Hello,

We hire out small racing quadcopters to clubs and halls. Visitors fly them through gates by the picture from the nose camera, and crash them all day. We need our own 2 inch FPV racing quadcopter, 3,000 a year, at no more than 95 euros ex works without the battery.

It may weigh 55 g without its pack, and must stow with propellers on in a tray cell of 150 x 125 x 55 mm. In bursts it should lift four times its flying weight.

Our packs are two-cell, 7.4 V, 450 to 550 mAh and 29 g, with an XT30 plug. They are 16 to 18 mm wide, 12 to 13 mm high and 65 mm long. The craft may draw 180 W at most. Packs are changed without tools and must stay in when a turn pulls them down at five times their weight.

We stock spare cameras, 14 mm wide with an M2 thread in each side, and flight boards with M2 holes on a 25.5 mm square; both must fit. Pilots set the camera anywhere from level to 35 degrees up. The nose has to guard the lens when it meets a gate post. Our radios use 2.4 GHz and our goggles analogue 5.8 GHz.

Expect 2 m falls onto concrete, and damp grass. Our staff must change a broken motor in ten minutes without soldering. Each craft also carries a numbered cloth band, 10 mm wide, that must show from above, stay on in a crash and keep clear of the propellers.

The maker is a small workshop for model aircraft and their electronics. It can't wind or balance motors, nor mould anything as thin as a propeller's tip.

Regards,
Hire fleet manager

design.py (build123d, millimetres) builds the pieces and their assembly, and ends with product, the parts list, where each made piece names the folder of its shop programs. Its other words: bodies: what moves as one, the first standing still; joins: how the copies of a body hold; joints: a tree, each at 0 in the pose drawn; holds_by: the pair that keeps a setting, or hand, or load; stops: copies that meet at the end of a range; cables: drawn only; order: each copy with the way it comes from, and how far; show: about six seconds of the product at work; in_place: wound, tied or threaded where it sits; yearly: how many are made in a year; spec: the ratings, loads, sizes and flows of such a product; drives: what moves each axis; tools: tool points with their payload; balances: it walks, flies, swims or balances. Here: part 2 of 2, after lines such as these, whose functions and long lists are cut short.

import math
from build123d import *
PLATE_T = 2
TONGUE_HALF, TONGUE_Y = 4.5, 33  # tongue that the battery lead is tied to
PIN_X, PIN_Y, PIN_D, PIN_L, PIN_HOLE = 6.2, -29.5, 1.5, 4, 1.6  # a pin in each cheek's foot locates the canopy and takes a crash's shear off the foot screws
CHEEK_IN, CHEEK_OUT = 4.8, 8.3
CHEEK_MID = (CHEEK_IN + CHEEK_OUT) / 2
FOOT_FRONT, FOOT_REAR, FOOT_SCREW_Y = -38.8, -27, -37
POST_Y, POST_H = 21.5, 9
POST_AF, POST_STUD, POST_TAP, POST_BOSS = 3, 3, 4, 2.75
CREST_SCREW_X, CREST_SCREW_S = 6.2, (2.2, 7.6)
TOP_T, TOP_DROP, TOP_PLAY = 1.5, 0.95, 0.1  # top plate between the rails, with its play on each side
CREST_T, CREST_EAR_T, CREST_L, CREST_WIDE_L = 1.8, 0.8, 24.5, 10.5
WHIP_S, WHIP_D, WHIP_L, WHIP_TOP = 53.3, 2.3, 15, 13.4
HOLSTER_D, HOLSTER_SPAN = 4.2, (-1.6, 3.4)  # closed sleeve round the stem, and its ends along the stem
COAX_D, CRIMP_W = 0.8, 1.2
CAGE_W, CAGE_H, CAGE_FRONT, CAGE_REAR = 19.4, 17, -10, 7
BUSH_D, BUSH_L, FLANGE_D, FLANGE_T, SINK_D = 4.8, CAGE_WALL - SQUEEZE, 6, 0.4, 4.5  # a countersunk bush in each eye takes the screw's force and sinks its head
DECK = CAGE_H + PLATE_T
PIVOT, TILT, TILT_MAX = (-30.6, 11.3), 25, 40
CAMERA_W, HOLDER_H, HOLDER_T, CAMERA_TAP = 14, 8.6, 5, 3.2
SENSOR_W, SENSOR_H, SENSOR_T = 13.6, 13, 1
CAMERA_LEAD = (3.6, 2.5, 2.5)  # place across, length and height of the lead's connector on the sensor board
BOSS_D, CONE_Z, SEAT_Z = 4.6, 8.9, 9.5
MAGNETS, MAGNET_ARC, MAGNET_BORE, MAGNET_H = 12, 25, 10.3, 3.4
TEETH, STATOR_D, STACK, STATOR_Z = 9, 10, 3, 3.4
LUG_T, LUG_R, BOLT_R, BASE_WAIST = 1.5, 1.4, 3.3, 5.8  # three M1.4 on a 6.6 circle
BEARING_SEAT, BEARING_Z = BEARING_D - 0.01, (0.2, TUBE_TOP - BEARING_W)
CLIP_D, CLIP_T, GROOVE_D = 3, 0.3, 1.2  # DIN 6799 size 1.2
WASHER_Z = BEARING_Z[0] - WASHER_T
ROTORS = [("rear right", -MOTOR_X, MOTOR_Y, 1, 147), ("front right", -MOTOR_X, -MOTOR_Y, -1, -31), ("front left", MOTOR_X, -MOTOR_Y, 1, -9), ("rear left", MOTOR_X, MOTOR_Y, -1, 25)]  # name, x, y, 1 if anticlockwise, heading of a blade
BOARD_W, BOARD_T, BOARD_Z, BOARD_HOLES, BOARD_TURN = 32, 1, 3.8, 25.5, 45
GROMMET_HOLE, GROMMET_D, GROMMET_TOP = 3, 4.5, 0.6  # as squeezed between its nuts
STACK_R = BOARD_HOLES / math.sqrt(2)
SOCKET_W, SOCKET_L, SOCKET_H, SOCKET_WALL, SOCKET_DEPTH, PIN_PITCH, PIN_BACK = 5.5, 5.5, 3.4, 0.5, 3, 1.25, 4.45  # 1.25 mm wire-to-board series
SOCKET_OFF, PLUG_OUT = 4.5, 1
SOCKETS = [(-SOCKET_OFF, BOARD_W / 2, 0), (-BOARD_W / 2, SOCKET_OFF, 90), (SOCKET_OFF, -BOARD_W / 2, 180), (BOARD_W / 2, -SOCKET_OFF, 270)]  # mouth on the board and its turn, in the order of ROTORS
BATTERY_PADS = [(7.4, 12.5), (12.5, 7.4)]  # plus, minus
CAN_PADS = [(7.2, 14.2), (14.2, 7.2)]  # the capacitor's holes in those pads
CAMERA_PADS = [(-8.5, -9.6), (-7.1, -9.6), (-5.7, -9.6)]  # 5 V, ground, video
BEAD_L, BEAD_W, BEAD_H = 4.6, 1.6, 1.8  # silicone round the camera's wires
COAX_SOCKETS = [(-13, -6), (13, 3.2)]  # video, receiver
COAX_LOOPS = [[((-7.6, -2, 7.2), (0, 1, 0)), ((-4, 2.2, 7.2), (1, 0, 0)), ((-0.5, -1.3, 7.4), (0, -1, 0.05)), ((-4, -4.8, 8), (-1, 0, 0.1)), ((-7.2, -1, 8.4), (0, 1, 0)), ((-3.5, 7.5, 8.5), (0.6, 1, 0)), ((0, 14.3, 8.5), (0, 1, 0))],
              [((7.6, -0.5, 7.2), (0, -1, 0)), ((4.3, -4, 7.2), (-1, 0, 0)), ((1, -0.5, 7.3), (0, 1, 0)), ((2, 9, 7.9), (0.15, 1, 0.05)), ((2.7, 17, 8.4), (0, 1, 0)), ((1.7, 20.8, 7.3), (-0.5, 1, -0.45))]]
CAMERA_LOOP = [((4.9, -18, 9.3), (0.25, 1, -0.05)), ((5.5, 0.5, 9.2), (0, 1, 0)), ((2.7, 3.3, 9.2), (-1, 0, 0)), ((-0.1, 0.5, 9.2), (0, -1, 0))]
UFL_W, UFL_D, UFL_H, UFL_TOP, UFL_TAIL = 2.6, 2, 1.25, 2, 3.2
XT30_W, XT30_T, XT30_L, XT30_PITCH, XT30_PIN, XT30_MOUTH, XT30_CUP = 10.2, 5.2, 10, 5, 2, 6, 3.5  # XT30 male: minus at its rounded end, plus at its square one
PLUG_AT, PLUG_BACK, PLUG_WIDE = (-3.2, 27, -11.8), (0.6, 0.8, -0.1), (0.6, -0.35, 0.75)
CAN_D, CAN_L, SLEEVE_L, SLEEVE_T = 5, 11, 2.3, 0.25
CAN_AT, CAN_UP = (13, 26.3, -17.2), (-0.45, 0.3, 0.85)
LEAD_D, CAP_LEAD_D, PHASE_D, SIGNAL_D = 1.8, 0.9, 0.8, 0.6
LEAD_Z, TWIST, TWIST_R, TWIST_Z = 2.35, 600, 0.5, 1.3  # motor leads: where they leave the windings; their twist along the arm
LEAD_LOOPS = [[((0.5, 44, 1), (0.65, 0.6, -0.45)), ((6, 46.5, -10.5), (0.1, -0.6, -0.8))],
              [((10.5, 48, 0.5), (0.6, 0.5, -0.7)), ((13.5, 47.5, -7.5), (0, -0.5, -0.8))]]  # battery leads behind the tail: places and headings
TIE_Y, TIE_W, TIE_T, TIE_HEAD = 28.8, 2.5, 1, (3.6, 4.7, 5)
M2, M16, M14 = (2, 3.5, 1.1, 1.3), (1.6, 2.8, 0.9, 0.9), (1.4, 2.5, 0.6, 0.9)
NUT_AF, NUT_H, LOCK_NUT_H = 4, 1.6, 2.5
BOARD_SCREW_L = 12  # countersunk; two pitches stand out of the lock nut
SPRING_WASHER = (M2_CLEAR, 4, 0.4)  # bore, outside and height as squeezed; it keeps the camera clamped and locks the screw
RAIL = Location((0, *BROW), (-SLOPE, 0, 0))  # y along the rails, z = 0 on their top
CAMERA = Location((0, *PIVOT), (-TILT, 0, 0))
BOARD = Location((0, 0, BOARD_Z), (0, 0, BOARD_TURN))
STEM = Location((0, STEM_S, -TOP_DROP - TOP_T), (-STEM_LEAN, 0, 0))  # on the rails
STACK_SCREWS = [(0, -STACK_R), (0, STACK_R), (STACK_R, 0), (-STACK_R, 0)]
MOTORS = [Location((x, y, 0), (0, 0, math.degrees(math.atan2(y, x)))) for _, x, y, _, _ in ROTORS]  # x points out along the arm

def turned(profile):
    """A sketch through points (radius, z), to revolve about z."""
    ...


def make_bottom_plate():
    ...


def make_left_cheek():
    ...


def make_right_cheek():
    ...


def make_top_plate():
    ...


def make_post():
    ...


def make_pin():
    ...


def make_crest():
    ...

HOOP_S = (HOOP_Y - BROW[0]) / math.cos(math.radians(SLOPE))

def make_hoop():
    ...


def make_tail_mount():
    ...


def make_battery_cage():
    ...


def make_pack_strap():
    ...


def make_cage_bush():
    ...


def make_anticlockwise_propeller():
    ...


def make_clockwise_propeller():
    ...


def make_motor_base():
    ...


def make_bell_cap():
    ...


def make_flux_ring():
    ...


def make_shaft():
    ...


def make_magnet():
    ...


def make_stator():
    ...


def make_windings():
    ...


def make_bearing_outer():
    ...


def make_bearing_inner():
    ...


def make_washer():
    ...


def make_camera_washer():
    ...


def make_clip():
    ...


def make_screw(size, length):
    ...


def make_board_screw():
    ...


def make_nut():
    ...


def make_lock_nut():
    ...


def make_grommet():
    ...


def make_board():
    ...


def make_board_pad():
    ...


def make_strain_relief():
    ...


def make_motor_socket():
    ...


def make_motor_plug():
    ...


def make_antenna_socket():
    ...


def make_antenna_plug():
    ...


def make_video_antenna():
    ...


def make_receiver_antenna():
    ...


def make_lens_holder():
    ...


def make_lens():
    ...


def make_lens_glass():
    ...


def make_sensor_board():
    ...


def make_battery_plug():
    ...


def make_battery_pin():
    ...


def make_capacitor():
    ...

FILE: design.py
def make_capacitor_sleeve():
    r, low = CAN_D / 2, CAN_L - SLEEVE_L
    with BuildPart() as sleeve:
        revolve(turned([(r, low), (r + SLEEVE_T, low), (r + SLEEVE_T, CAN_L), (CAP_LEAD_D + 0.5, CAN_L + 2), (0, CAN_L + 2), (0, CAN_L), (r, CAN_L)]), Axis.Z)
    return sleeve.part


def make_cable_tie():
    w, h = 2 * TONGUE_HALF, PLATE_T + LEAD_D
    with BuildPart() as tie:
        with BuildSketch(Plane.XZ):
            with Locations((0, h / 2 - PLATE_T)):
                RectangleRounded(w + 2 * TIE_T, h + 2 * TIE_T, TIE_T)
                Rectangle(w, h, mode=Mode.SUBTRACT)
        extrude(amount=TIE_W / 2, both=True)
        with Locations((TONGUE_HALF, 0, 0.1)):
            Box(*TIE_HEAD, align=(Align.MIN, Align.CENTER, Align.MIN))
    return tie.part


PLUG = Plane(PLUG_AT, x_dir=Vector(PLUG_BACK).cross(Vector(PLUG_WIDE).cross(Vector(PLUG_BACK))), z_dir=PLUG_BACK).location
CAN = Plane(CAN_AT, z_dir=CAN_UP).location
SOCKET_PLACES = [BOARD * Location((x, y, 0), (0, 0, turn)) for x, y, turn in SOCKETS]
COAX_PLACES = [BOARD * Location((x, y, BOARD_T), (0, 0, turn - BOARD_TURN)) for (x, y), turn in zip(COAX_SOCKETS, (90, -90))]  # each lead leaves toward its loop
BELLS = [Location((x, y, 0), (0, 0, heading)) for _, x, y, _, heading in ROTORS]
PIVOTS = [Location((side * CHEEK_OUT, *PIVOT), (0, side * 90, 0)) for side in (1, -1)]
WHIP = RAIL * Pos(0, WHIP_S, WHIP_TOP - WHIP_L)

if __name__ == "__main__":
    deck, up = Pos(0, 0, DECK), Rot(180, 0, 0)
    post, base, stator, windings, cap, ring, shaft, magnet = make_post(), make_motor_base(), make_stator(), make_windings(), make_bell_cap(), make_flux_ring(), make_shaft(), make_magnet()
    outer, inner, washer, clip, grommet, nut = make_bearing_outer(), make_bearing_inner(), make_washer(), make_clip(), make_grommet(), make_nut()
    lock_nut, bush, foot_pin = make_lock_nut(), make_cage_bush(), make_pin()
    anticlockwise, clockwise = make_anticlockwise_propeller(), make_clockwise_propeller()
    socket, plug, coax_socket, coax_plug, pin = make_motor_socket(), make_motor_plug(), make_antenna_socket(), make_antenna_plug(), make_battery_pin()
    motor_screw, board_screw, foot_screw, post_screw, camera_screw = make_screw(M14, 3.5), make_board_screw(), make_screw(M2, 5), make_screw(M2, 5), make_screw(M2, 4)
    front_crest_screw, rear_crest_screw, camera_washer = make_screw(M16, 3), make_screw(M16, 4), make_camera_washer()
    assembly = Compound(children=[
        deck * make_bottom_plate(),  # Bottom plate-1
        deck * make_left_cheek(),  # Left cheek-1
        deck * make_right_cheek(),  # Right cheek-1
        deck * RAIL * Pos(0, 0, -TOP_DROP) * make_top_plate(),  # Top plate-1
        deck * RAIL * make_crest(),  # Crest-1
        deck * RAIL * Pos(0, HOOP_S) * make_hoop(),  # Hoop-1
        deck * RAIL * make_tail_mount(),  # Tail mount-1
        deck * Pos(0, 0, -PLATE_T) * make_battery_cage(),  # Battery cage-1
        deck * make_pack_strap(),  # Pack strap-1
        *[deck * Pos(side * CHEEK_MID, POST_Y) * post for side in (1, -1)],  # Post
        *[deck * Pos(side * PIN_X, PIN_Y) * foot_pin for side in (1, -1)],  # Foot pin
        *[deck * m * base for m in MOTORS],  # Motor base
        *[deck * m * stator for m in MOTORS],  # Stator
        *[deck * m * windings for m in MOTORS],  # Windings
        *[deck * m * Pos(0, 0, z) * outer for m in MOTORS for z in BEARING_Z],  # Bearing outer ring
        *[deck * m * Pos(0, 0, z) * inner for m in MOTORS for z in BEARING_Z],  # Bearing inner ring
        *[deck * b * shaft for b in BELLS],  # Shaft
        *[deck * b * cap for b in BELLS],  # Bell cap
        *[deck * b * ring for b in BELLS],  # Flux ring
        *[deck * b * Rot(0, 0, k * 360 / MAGNETS) * magnet for b in BELLS for k in range(MAGNETS)],  # Magnet
        *[deck * m * Pos(0, 0, WASHER_Z) * washer for m in MOTORS],  # Washer
        *[deck * m * Pos(0, 0, WASHER_Z - CLIP_T) * clip for m in MOTORS],  # Clip
        *[deck * b * Pos(0, 0, SEAT_Z) * anticlockwise for b in BELLS[0::2]],  # Anticlockwise propeller
        *[deck * b * Pos(0, 0, SEAT_Z) * clockwise for b in BELLS[1::2]],  # Clockwise propeller
        *[deck * m * Rot(0, 0, 120 * k) * Pos(BOLT_R, 0, -PLATE_T) * up * motor_screw for m in MOTORS for k in range(3)],  # Motor screw
        deck * BOARD * make_board(),  # Board-1
        deck * Rot(0, 0, BOARD_TURN) * make_board_pad(),  # Board pad-1
        *[deck * Pos(x, y) * grommet for x, y in STACK_SCREWS],  # Grommet
        *[deck * Pos(x, y, -PLATE_T - BUSH_L - FLANGE_T) * up * board_screw for x, y in STACK_SCREWS],  # Board screw
        *[deck * Pos(x, y, -PLATE_T) * bush for x, y in STACK_SCREWS],  # Cage bush
        *[deck * Pos(x, y) * nut for x, y in STACK_SCREWS],  # Nut
        *[deck * Pos(x, y, BOARD_Z + BOARD_T + GROMMET_TOP) * lock_nut for x, y in STACK_SCREWS],  # Lock nut
        deck * BOARD * Pos(0, 0, BOARD_T) * make_strain_relief(),  # Strain relief-1
        *[deck * place * socket for place in SOCKET_PLACES],  # Motor socket
        *[deck * place * plug for place in SOCKET_PLACES],  # Motor plug
        *[deck * BOARD * Pos(x, y, BOARD_T) * coax_socket for x, y in COAX_SOCKETS],  # Antenna socket
        *[deck * place * coax_plug for place in COAX_PLACES],  # Antenna plug
        deck * WHIP * make_video_antenna(),  # Video antenna-1
        deck * RAIL * STEM * make_receiver_antenna(),  # Receiver antenna-1
        deck * CAMERA * make_lens_holder(),  # Lens holder-1
        deck * CAMERA * make_lens(),  # Lens-1
        deck * CAMERA * make_lens_glass(),  # Lens glass-1
        deck * CAMERA * make_sensor_board(),  # Sensor board-1
        *[deck * place * camera_washer for place in PIVOTS],  # Camera washer
        *[deck * place * Pos(0, 0, SPRING_WASHER[2]) * camera_screw for place in PIVOTS],  # Camera screw
        *[deck * Pos(side * CHEEK_MID, FOOT_SCREW_Y, -PLATE_T) * up * foot_screw for side in (1, -1)],  # Foot screw
        *[deck * Pos(side * CHEEK_MID, POST_Y, -PLATE_T) * up * post_screw for side in (1, -1)],  # Post screw
        *[deck * RAIL * Pos(side * CREST_SCREW_X, CREST_SCREW_S[0], CREST_EAR_T) * front_crest_screw for side in (1, -1)],  # Front crest screw
        *[deck * RAIL * Pos(side * CREST_SCREW_X, CREST_SCREW_S[1], CREST_T) * rear_crest_screw for side in (1, -1)],  # Rear crest screw
        deck * PLUG * make_battery_plug(),  # Battery plug-1
        *[deck * PLUG * Pos(side * XT30_PITCH / 2, 0) * pin for side in (1, -1)],  # Battery pin
        deck * CAN * make_capacitor(),  # Capacitor-1
        deck * CAN * make_capacitor_sleeve(),  # Capacitor sleeve-1
        deck * Pos(0, TIE_Y) * make_cable_tie(),  # Cable tie-1
    ])


def made(folder, material, finish, **more):
    return {"folder": folder, "material": material, "finish": finish, **more}


def bought(name, material, finish, grams, **more):
    return {"bought": name, "material": material, "finish": finish, "grams": grams, **more}


def thread(male, size, pitch, start, end, x=0, y=0):
    return {"male": male, "d": size[0], "pitch": pitch, "from": [x, y, start], "to": [x, y, end]}


def screw(size, length, pitch, grams, patch=True):
    return bought(f"button head socket screw M{size[0]} x {length}" + " with thread lock patch" * patch, "steel", "zinc steel", grams, threads=[thread(True, size, pitch, 0, -length)])


def copies(name, count, group=0):
    """The names of one group of count copies."""
    return [f"{name}-{group * count + k + 1}" for k in range(count)]


def propeller(k):
    return f"{'Anticlockwise' if ROTORS[k][3] > 0 else 'Clockwise'} propeller-{k // 2 + 1}"


def put(names, way=None, travel=20):
    return {"put": names, "from": way, "travel": travel} if way else {"put": names}


def point(place, at, way, body="frame"):
    """A cable's point and heading, given in the coordinates of place."""
    at, ahead = (place * Pos(at)).position, (place * Pos(Vector(at) + Vector(way).normalized())).position
    return [body, [at.X, at.Y, at.Z + DECK], list(ahead - at)]


def cable(d, colour, *through):
    return {"d": d, "finish": f"{colour} rubber", "through": list(through)}


def phase_lead(k, wire):
    """One of a motor's three leads, twisted along the arm from the windings to the plug."""
    motor, plug = MOTORS[k], SOCKET_PLACES[k] * Pos(0, PLUG_OUT, -SOCKET_H / 2)
    start = (motor * Pos(-STATOR_D / 2 + 0.95, 0, LEAD_Z)).position
    ways = [(motor * Pos(-1, 0, -0.3)).position - motor.position, plug.position - (plug * Pos(0, 1, 0)).position]
    middle = (start + plug.position) / 2
    bundle = Edge.make_spline([start, Vector(middle.X, middle.Y, TWIST_Z), plug.position], tangents=[w.normalized() for w in ways])

    def at(t):
        ease = min(max((t - 0.08) / 0.84, 0), 1)
        turn, bulge = math.radians(30 + 120 * wire + TWIST * (ease - math.sin(2 * math.pi * ease) / 12)), math.sin(math.pi * t) ** 2
        wide = TWIST_R + (1 - bulge) ** 3 * ((PHASE_D + (PIN_PITCH - PHASE_D) * t) / math.cos(math.pi / 6) - TWIST_R)
        return bundle @ t + (bundle % t).cross(Vector(0, 0, 1)).normalized() * wide * math.cos(turn) + Vector(0, 0, TWIST_R * (1 - (1 - bulge) ** 3) * math.sin(turn))

    steps = [n / 16 for n in range(17)]
    return cable(PHASE_D, "black", *[point(Pos(), at(t), at(min(t + 0.01, 1)) - at(max(t - 0.01, 0))) for t in steps])


def battery_lead(k, colour):
    """Soldered on top of its pad, it steps down behind the board to the tie."""
    side, x, top, low = 2 * k - 1, (BOARD * Pos(BATTERY_PADS[k])).position.X, BOARD_Z + BOARD_T + LEAD_D / 2, LEAD_D / 2
    edge = STACK_R + 1
    return cable(LEAD_D, colour, point(BOARD, (*BATTERY_PADS[k], BOARD_T + low), (1, 1, 0)), point(Pos(), (x, edge, top), (0, 1, 0)), point(Pos(), (x, (edge + TIE_Y) / 2, (top + low) / 2), (0, 1, -1.2)),
                 point(Pos(), (x, TIE_Y, low), (0, 1, 0)), point(Pos(), (x, TONGUE_Y, low), (0, 1, 0)),
                 *[point(Pos(), *bend) for bend in LEAD_LOOPS[k]], point(PLUG, (side * XT30_PITCH / 2, 0, XT30_L + XT30_CUP), (0, 0, -1)))


def capacitor_lead(k, colour):
    """It leaves its own hole in the battery pad, rides over the battery lead, and passes the tie between the two."""
    side, pad = 2 * k - 1, (BOARD * Pos(CAN_PADS[k])).position
    return cable(CAP_LEAD_D, colour, point(BOARD, (*CAN_PADS[k], BOARD_T + CAP_LEAD_D / 2), (1, 1, 0.6)), point(Pos(), (pad.X - side * 0.7, STACK_R + 1.8, 7.1), (-side * 0.3, 1, 0)),
                 point(Pos(), (side * 2.3, STACK_R + 6.6, 3.9), (-side * 0.35, 1, -1.2)), point(Pos(), (side * 1.2, TIE_Y, LEAD_D / 2), (-side * 0.1, 1, -0.05)), point(Pos(), (side * CAP_LEAD_D, TONGUE_Y - 0.5, LEAD_D / 2), (0, 1, -0.1)),
                 point(Pos(), (2.4 + side * CAP_LEAD_D, TONGUE_Y + 2.6, -1.6), (1.15, 0, -1)), point(CAN, (side * CAP_LEAD_D * 0.6, 0, CAN_L + 2), (0, 0, -1)))


def camera_lead(k, colour):
    """One of the camera's three wires; they lie one over the other in their loop."""
    across, length, height = CAMERA_LEAD
    lane, pad = Pos(0.9 * k, 0, 0.65 * k), (BOARD * Pos(CAMERA_PADS[k])).position
    return cable(SIGNAL_D, colour, point(CAMERA, (across + (k - 1) * 0.9, HOLDER_T / 2 + SENSOR_T + length, height), (0, 1, 0), "camera"), *[point(lane, *bend) for bend in CAMERA_LOOP],
                 point(Pos(), (pad.X, pad.Y + 2.6 + 0.5 * k, 9.2 + 0.5 * k), (0, -1, 0)), point(BOARD, (*CAMERA_PADS[k], BOARD_T + BEAD_H), DOWN), point(BOARD, (*CAMERA_PADS[k], BOARD_T), DOWN))


def coax(k, *end):
    return cable(COAX_D, "black", point(COAX_PLACES[k], (UFL_TAIL, 0, UFL_TOP - 0.5), (1, 0, 0)), *[point(Pos(), *bend) for bend in COAX_LOOPS[k]], *end)


def motor_steps(k):
    parts = [f"{name}-{k + 1}" for name in ("Motor base", "Stator", "Windings", "Bell cap", "Flux ring", "Shaft", "Washer", "Clip")]
    return [put(parts + copies("Magnet", MAGNETS, k) + copies("Bearing outer ring", 2, k) + copies("Bearing inner ring", 2, k), UP), put(copies("Motor screw", 3, k), DOWN)]


def axis_of(place, axis=(0, 0, 1)):
    return list((place * Pos(axis)).position - place.position)


UP, DOWN, LEFT, RIGHT, OFF_RAIL = [0, 0, 1], [0, 0, -1], [1, 0, 0], [-1, 0, 0], axis_of(RAIL)
FOUR, CHEEKS = range(len(ROTORS)), ["Left cheek-1", "Right cheek-1"]
CARBON, PHENOLIC = "carbon fibre laminate", "phenolic laminate"
SMOKED = "#6a6d74 clear"
MOTOR_NAME = "brushless outrunner motor 1003, 10000 KV, 7.4 V 3 A, 6 A peak, 1.5 mm shaft, N42SH magnets, 0.2 mm laminations, balanced, with 26 AWG leads"
CAMERA_NAME = "analogue FPV nano camera, 14 mm, 5 V 0.6 W"
XT30_NAME = "XT30 male battery plug, 15 A, 30 A peak"
CAN_NAME = "low-ESR electrolytic capacitor 100 uF 25 V, 5 x 11, with sleeved leads"

product = {
    "name": "2 inch FPV racing quadcopter",
    "yearly": 3000,
    "pieces": {
        "Bottom plate": made("bottom_plate", CARBON, "#2e2e30 plastic"),
        "Top plate": made("top_plate", PHENOLIC, "#2e2e30 plastic"),
        "Left cheek": made("left_cheek", "aluminium 7075-T6", "black anodised"),
        "Right cheek": made("right_cheek", "aluminium 7075-T6", "black anodised"),
        "Cage bush": made("cage_bush", "aluminium 6061-T6", "black anodised"),
        "Crest": made("crest", "PA6", "#1c1c1f plastic"),
        "Hoop": made("hoop", "TPU", "#303036 plastic"),
        "Tail mount": made("tail_mount", "TPU", "#55555a plastic"),
        "Battery cage": made("battery_cage", "TPU", "#303036 plastic"),
        "Pack strap": made("pack_strap", "TPU", "#303036 plastic"),
        "Board": made("board", "FR4", "black"),
        "Board pad": made("board_pad", "foam", "black rubber"),
        "Motor base": bought(MOTOR_NAME, "aluminium", "aluminium", 0.24, threads=[thread(False, M14, 0.3, LUG_T, 0, *tuple(Vector(BOLT_R, 0).rotate(Axis.Z, 120 * k))[:2]) for k in range(3)]),
        "Stator": bought(MOTOR_NAME, "silicon steel", "#4a6b58 paint", 0.65),
        "Windings": bought(MOTOR_NAME, "copper", "copper", 0.45),
        "Bell cap": bought(MOTOR_NAME, "aluminium", "red anodised", 0.23),
        "Flux ring": bought(MOTOR_NAME, "steel", "nickel", 0.96),
        "Shaft": bought(MOTOR_NAME, "stainless steel", "stainless steel", 0.21),
        "Magnet": bought(MOTOR_NAME, "neodymium", "nickel", 0.055),
        "Bearing outer ring": bought(MOTOR_NAME, "bearing steel", "steel", 0.09),
        "Bearing inner ring": bought(MOTOR_NAME, "bearing steel", "steel", 0.035),
        "Washer": bought(MOTOR_NAME, "brass", "brass", 0.004),
        "Clip": bought(MOTOR_NAME, "spring steel", "blackened steel", 0.01),
        **{f"{hand.capitalize()} propeller": bought(f"three-blade propeller 2023, {hand}, for a 1.5 mm shaft", "PC", SMOKED, 0.55) for hand in ("anticlockwise", "clockwise")},
        "Post": bought("male-female hexagon standoff M2 x 9 + 3, 3 across flats", "aluminium", "black anodised", 0.18, threads=[thread(True, M2, 0.4, POST_H, POST_H + POST_STUD), thread(False, M2, 0.4, 0, POST_TAP)]),
        "Foot pin": bought("slotted spring pin 1.5 x 4", "spring steel", "blackened steel", 0.033),
        "Motor screw": screw(M14, 3.5, 0.3, 0.055),
        "Board screw": {"bought": f"ISO10642 M2x{BOARD_SCREW_L}", "finish": "zinc steel"},
        "Foot screw": screw(M2, 5, 0.4, 0.15),
        "Post screw": screw(M2, 5, 0.4, 0.15),
        "Camera screw": screw(M2, 4, 0.4, 0.13, patch=False),
        "Camera washer": bought("serrated conical spring lock washer M2, 2.2 x 4 x 0.35", "spring steel", "zinc steel", 0.024),
        "Front crest screw": screw(M16, 3, 0.35, 0.07),
        "Rear crest screw": screw(M16, 4, 0.35, 0.08),
        "Nut": {"bought": "ISO4032 M2", "finish": "zinc steel"},
        "Lock nut": bought("nylon-insert lock nut M2, 4 across flats, 2.5 high", "steel", "zinc steel", 0.16, threads=[thread(False, M2, 0.4, 0, LOCK_NUT_H)]),
        "Grommet": bought("silicone damping grommet M2 for a 3 mm hole", "silicone", "black rubber", 0.045),
        "Strain relief": bought("neutral-cure silicone adhesive, one bead", "silicone", "black rubber", 0.01),
        "Motor socket": bought("1.25 mm wire-to-board socket, 3 pins, side entry", "PA6", "#f1ece0 plastic", 0.09),
        "Motor plug": bought("1.25 mm keyed plug, 3 pins, on the motor's 26 AWG leads", "PA6", "#f1ece0 plastic", 0.25),
        "Antenna socket": bought("U.FL coaxial socket", "brass", "gold", 0.02),
        "Antenna plug": bought("U.FL coaxial plug, on the antenna's lead", "brass", "gold", 0.08),
        "Video antenna": bought("5.8 GHz quarter-wave whip antenna", "copper in a sleeve", "#77777b plastic", 0.25),
        "Receiver antenna": bought("2.4 GHz T dipole antenna", "copper in a sleeve", "#3a3a3e plastic", 0.3),
        "Lens holder": bought(CAMERA_NAME, "PC", "#151518 plastic", 0.55, threads=[{"male": False, "d": 2, "pitch": 0.4, "from": [side * CAMERA_W / 2, 0, 0], "to": [side * (CAMERA_W / 2 - CAMERA_TAP), 0, 0]} for side in (1, -1)]),
        "Lens": bought(CAMERA_NAME, "aluminium", "#8a8486 paint", 0.7),
        "Lens glass": bought(CAMERA_NAME, "glass", "#7f9c78 plastic", 0.1),
        "Sensor board": bought(CAMERA_NAME, "FR4", "#4a3c30 plastic", 0.6),
        "Battery plug": bought(XT30_NAME, "PA6", "#1a1a1a plastic", 1.3),
        "Battery pin": bought(XT30_NAME, "brass", "gold", 0.12),
        "Capacitor": bought(CAN_NAME, "aluminium", "#4c4c4c plastic", 0.5),
        "Capacitor sleeve": bought(CAN_NAME, "PVC", "#d9a821 plastic", 0.15),
        "Cable tie": bought("nylon zip tie, 2.5 wide, 80 N, closed and trimmed", "PA6", "black plastic", 0.15),
    },
    "bodies": {
        "frame": ["Bottom plate-1"],
        "camera": ["Lens holder-1", "Lens-1", "Lens glass-1", "Sensor board-1", *copies("Camera screw", 2)],
        **{f"{ROTORS[k][0]} rotor": [f"{name}-{k + 1}" for name in ("Shaft", "Bell cap", "Flux ring", "Washer", "Clip")] + [propeller(k), *copies("Magnet", MAGNETS, k), *copies("Bearing inner ring", 2, k)] for k in FOUR},
    },
    "joins": [
        *[[propeller(k), f"Shaft-{k + 1}", "press"] for k in FOUR],
        *[["Top plate-1", cheek, "glue"] for cheek in CHEEKS],  # its four tabs are bonded with epoxy
        *[[pin, cheek, "press"] for pin, cheek in zip(copies("Foot pin", 2), CHEEKS)],
        *[[socket, "Board-1", "solder"] for socket in copies("Motor socket", 4) + copies("Antenna socket", 2)],
        *[[f"Motor plug-{k + 1}", f"Motor socket-{k + 1}", "press"] for k in FOUR],  # it clicks in behind two dimples, which aren't drawn
        *[[f"Antenna plug-{n}", f"Antenna socket-{n}", "press"] for n in (1, 2)],  # its spring fingers snap into a groove, which isn't drawn
        *[[pin, "Battery plug-1", "press"] for pin in copies("Battery pin", 2)],
        ["Board pad-1", "Bottom plate-1", "glue"],  # self-adhesive
        ["Strain relief-1", "Board-1", "glue"],
        ["Tail mount-1", "Top plate-1", "snap"],
        *[["Hoop-1", cheek, "snap"] for cheek in CHEEKS],
        ["Video antenna-1", "Tail mount-1", "press"],
        ["Receiver antenna-1", "Tail mount-1", "press"],
        ["Cable tie-1", "Bottom plate-1", "tie"],
        ["Pack strap-1", "Bottom plate-1", "snap"],
    ],
    "joints": [
        *[{"name": name, "type": "hinge", "on": "frame", "moves": f"{name} rotor", "at": [x, y, DECK + STATOR_Z], "axis": [0, 0, hand]} for name, x, y, hand, _ in ROTORS],
        {"name": "camera tilt", "type": "hinge", "on": "frame", "moves": "camera", "at": [0, PIVOT[0], DECK + PIVOT[1]], "axis": RIGHT, "range": [-TILT, TILT_MAX - TILT], "holds_by": ["Lens holder-1", "Left cheek-1"]},  # set with both screws slackened
    ],
    "stops": [{"joint": "camera tilt", "at": -TILT, "between": ["Lens holder-1", "Left cheek-1"]}, {"joint": "camera tilt", "at": TILT_MAX - TILT, "between": ["Lens-1", "Crest-1"]}],
    # 0.95 mN m an ampere: 3 A for good, 6 A at full throttle; 48,000 rpm under the propeller's load
    "drives": [{"joint": ROTORS[k][0], "by": [f"Stator-{k + 1}", f"Flux ring-{k + 1}"], "rated": 0.0029, "peak": 0.0057, "speed": 288000, "brake": False} for k in FOUR],
    "tools": [{"on": "Battery cage-1", "at": [0, (CAGE_FRONT + CAGE_REAR) / 2, CAGE_H / 2], "payload_kg": 0.029}],  # its own battery is all that it carries
    "balances": True,
    # Supply: a two-cell lithium polymer pack (sold apart) on the XT30 plug, 7.4 V, by the 20 AWG pair to the board's J1; the capacitor's two leads end on the same pads.
    # Protection: such craft have no fuse. The flight computer reads the pack's voltage and, at a shunt, its current: it allows 12 A for good and 24 A for 2 s, but never over 178 W, and writes its warnings into the video.
    # A drive shuts off when its motor stalls. The board is varnished against rain.
    # While the motors stand and the gyro's own sensor reads over 50 C, the flight computer keeps the second 3.3 V regulator off.
    # On the board: a step-down converter gives 5 V, 1 A (camera, video amplifier); one regulator gives 3.3 V, 0.5 A (flight computer, gyro, receiver, display chip), and a second, alive only with the pack,
    # 3.3 V, 0.2 A (the drives' controllers, video transmitter). USB on J9 feeds the first regulator alone, through a diode; a TVS array guards its data lines.
    # Motors: each has a gate driver and a three-phase bridge of 12 A transistors on the board, and three twisted 26 AWG leads with a keyed plug in J2 to J5. The drives sense the idle phase and brake electrically: no encoder, no brake.
    # A phase carries 1.4 A as a flight's mean and 2.45 A at the 12 A limit, against 2.5 A for the plug on such leads; 2 s at 4.9 A warm plug and leads by 15 K.
    # Camera: 5 V, ground and video by three wires to J6. Antennas: a coaxial lead each, video on J7, receiver on J8. Gyro: on the board.
    # Stop: the radio's arming switch, or a lost link, shuts all four bridges; pulling the XT30 plug isolates the motors, with USB in or out.
    "cables": [
        *[phase_lead(k, wire) for k in FOUR for wire in range(3)],
        battery_lead(0, "red"), battery_lead(1, "black"), capacitor_lead(0, "red"), capacitor_lead(1, "black"),
        camera_lead(0, "red"), camera_lead(1, "black"), camera_lead(2, "yellow"),
        coax(0, point(WHIP, (0, 0, -1.2), UP), point(WHIP, (0, 0, 0), UP)),
        coax(1, point(RAIL * STEM, (0, 0, HOLSTER_SPAN[0]), UP)),
    ],
    "order": [
        {"group": "base", "steps": [put(["Bottom plate-1"]), put(["Battery cage-1"], DOWN), put(copies("Cage bush", 4), DOWN), put(copies("Board screw", 4), DOWN),
                                    put(copies("Nut", 4), UP)]},  # drawn tight now, the screws stand as studs for the board
        put(["@base"]),
        *[step for k in FOUR for step in motor_steps(k)],
        put(["Board pad-1"], UP),
        {"group": "board", "steps": [put(["Board-1"]), put(copies("Motor socket", 4), DOWN), put(copies("Antenna socket", 2), UP), put(copies("Grommet", 4), DOWN)]},
        put(["@board"], UP),
        put(copies("Lock nut", 4), UP),
        *[put([f"Motor plug-{k + 1}"], axis_of(SOCKET_PLACES[k], (0, 1, 0)), 5) for k in FOUR],
        put(["Battery plug-1", *copies("Battery pin", 2)], [0, 1, 0]),  # its leads and the capacitor's are soldered on the board's open top
        put(["Capacitor-1", "Capacitor sleeve-1"], LEFT),
        {"put": ["Cable tie-1"], "in_place": "tied"},
        *[{"group": side, "steps": [put([cheek]), put([pin], DOWN), put([post], DOWN)]} for side, cheek, pin, post in zip(("left side", "right side"), CHEEKS, copies("Foot pin", 2), copies("Post", 2))],
        {"group": "canopy", "steps": [
            put(["Top plate-1"]), put(["Tail mount-1"], OFF_RAIL), put(["Video antenna-1"], axis_of(RAIL, DOWN)), put(["Receiver antenna-1"], axis_of(RAIL * STEM)), put(["@right side"], RIGHT),
            put(["Lens holder-1", "Lens-1", "Lens glass-1", "Sensor board-1"], LEFT), put(["Camera washer-2"], RIGHT), put(["Camera screw-2"], RIGHT),
            put(["@left side"], LEFT), put(["Camera washer-1"], LEFT), put(["Camera screw-1"], LEFT),
            put(["Crest-1"], OFF_RAIL), put(copies("Front crest screw", 2) + copies("Rear crest screw", 2), OFF_RAIL), put(["Hoop-1"], OFF_RAIL)]},
        put(copies("Antenna plug", 2), UP),  # with the canopy beside the frame, on its service loops
        {"put": ["Strain relief-1"], "in_place": "poured"},  # once the camera's wires are soldered on
        put(["@canopy"], UP, 35),
        put(copies("Foot screw", 2) + copies("Post screw", 2), DOWN),
        put([propeller(k) for k in FOUR], UP),
        put(["Pack strap-1"], DOWN),
    ],
    "show": [
        {"move": {"camera tilt": -TILT}, "seconds": 0.8},
        {"move": {"camera tilt": TILT_MAX - TILT}, "seconds": 1},
        {"move": {"camera tilt": 0}, "seconds": 0.5},
        {"move": {name: 680 for name, *_ in ROTORS}, "seconds": 1.5},
        {"move": {name: 3250 for name, *_ in ROTORS}, "seconds": 2.5, "steady": True},
    ],
    # Loads: each rotor's full thrust, and the pack's pull on its cage at five times its weight
    "spec": {"grams": 48.5, "volts": 7.4, "watts": 180, "mates": [["Board-1", f"holes {BOARD_HOLES}"]],
             "loads": [*[{"on": propeller(k), "newtons": 1, "way": UP} for k in FOUR], {"on": "Battery cage-1", "newtons": 1.5, "way": DOWN}]},
}
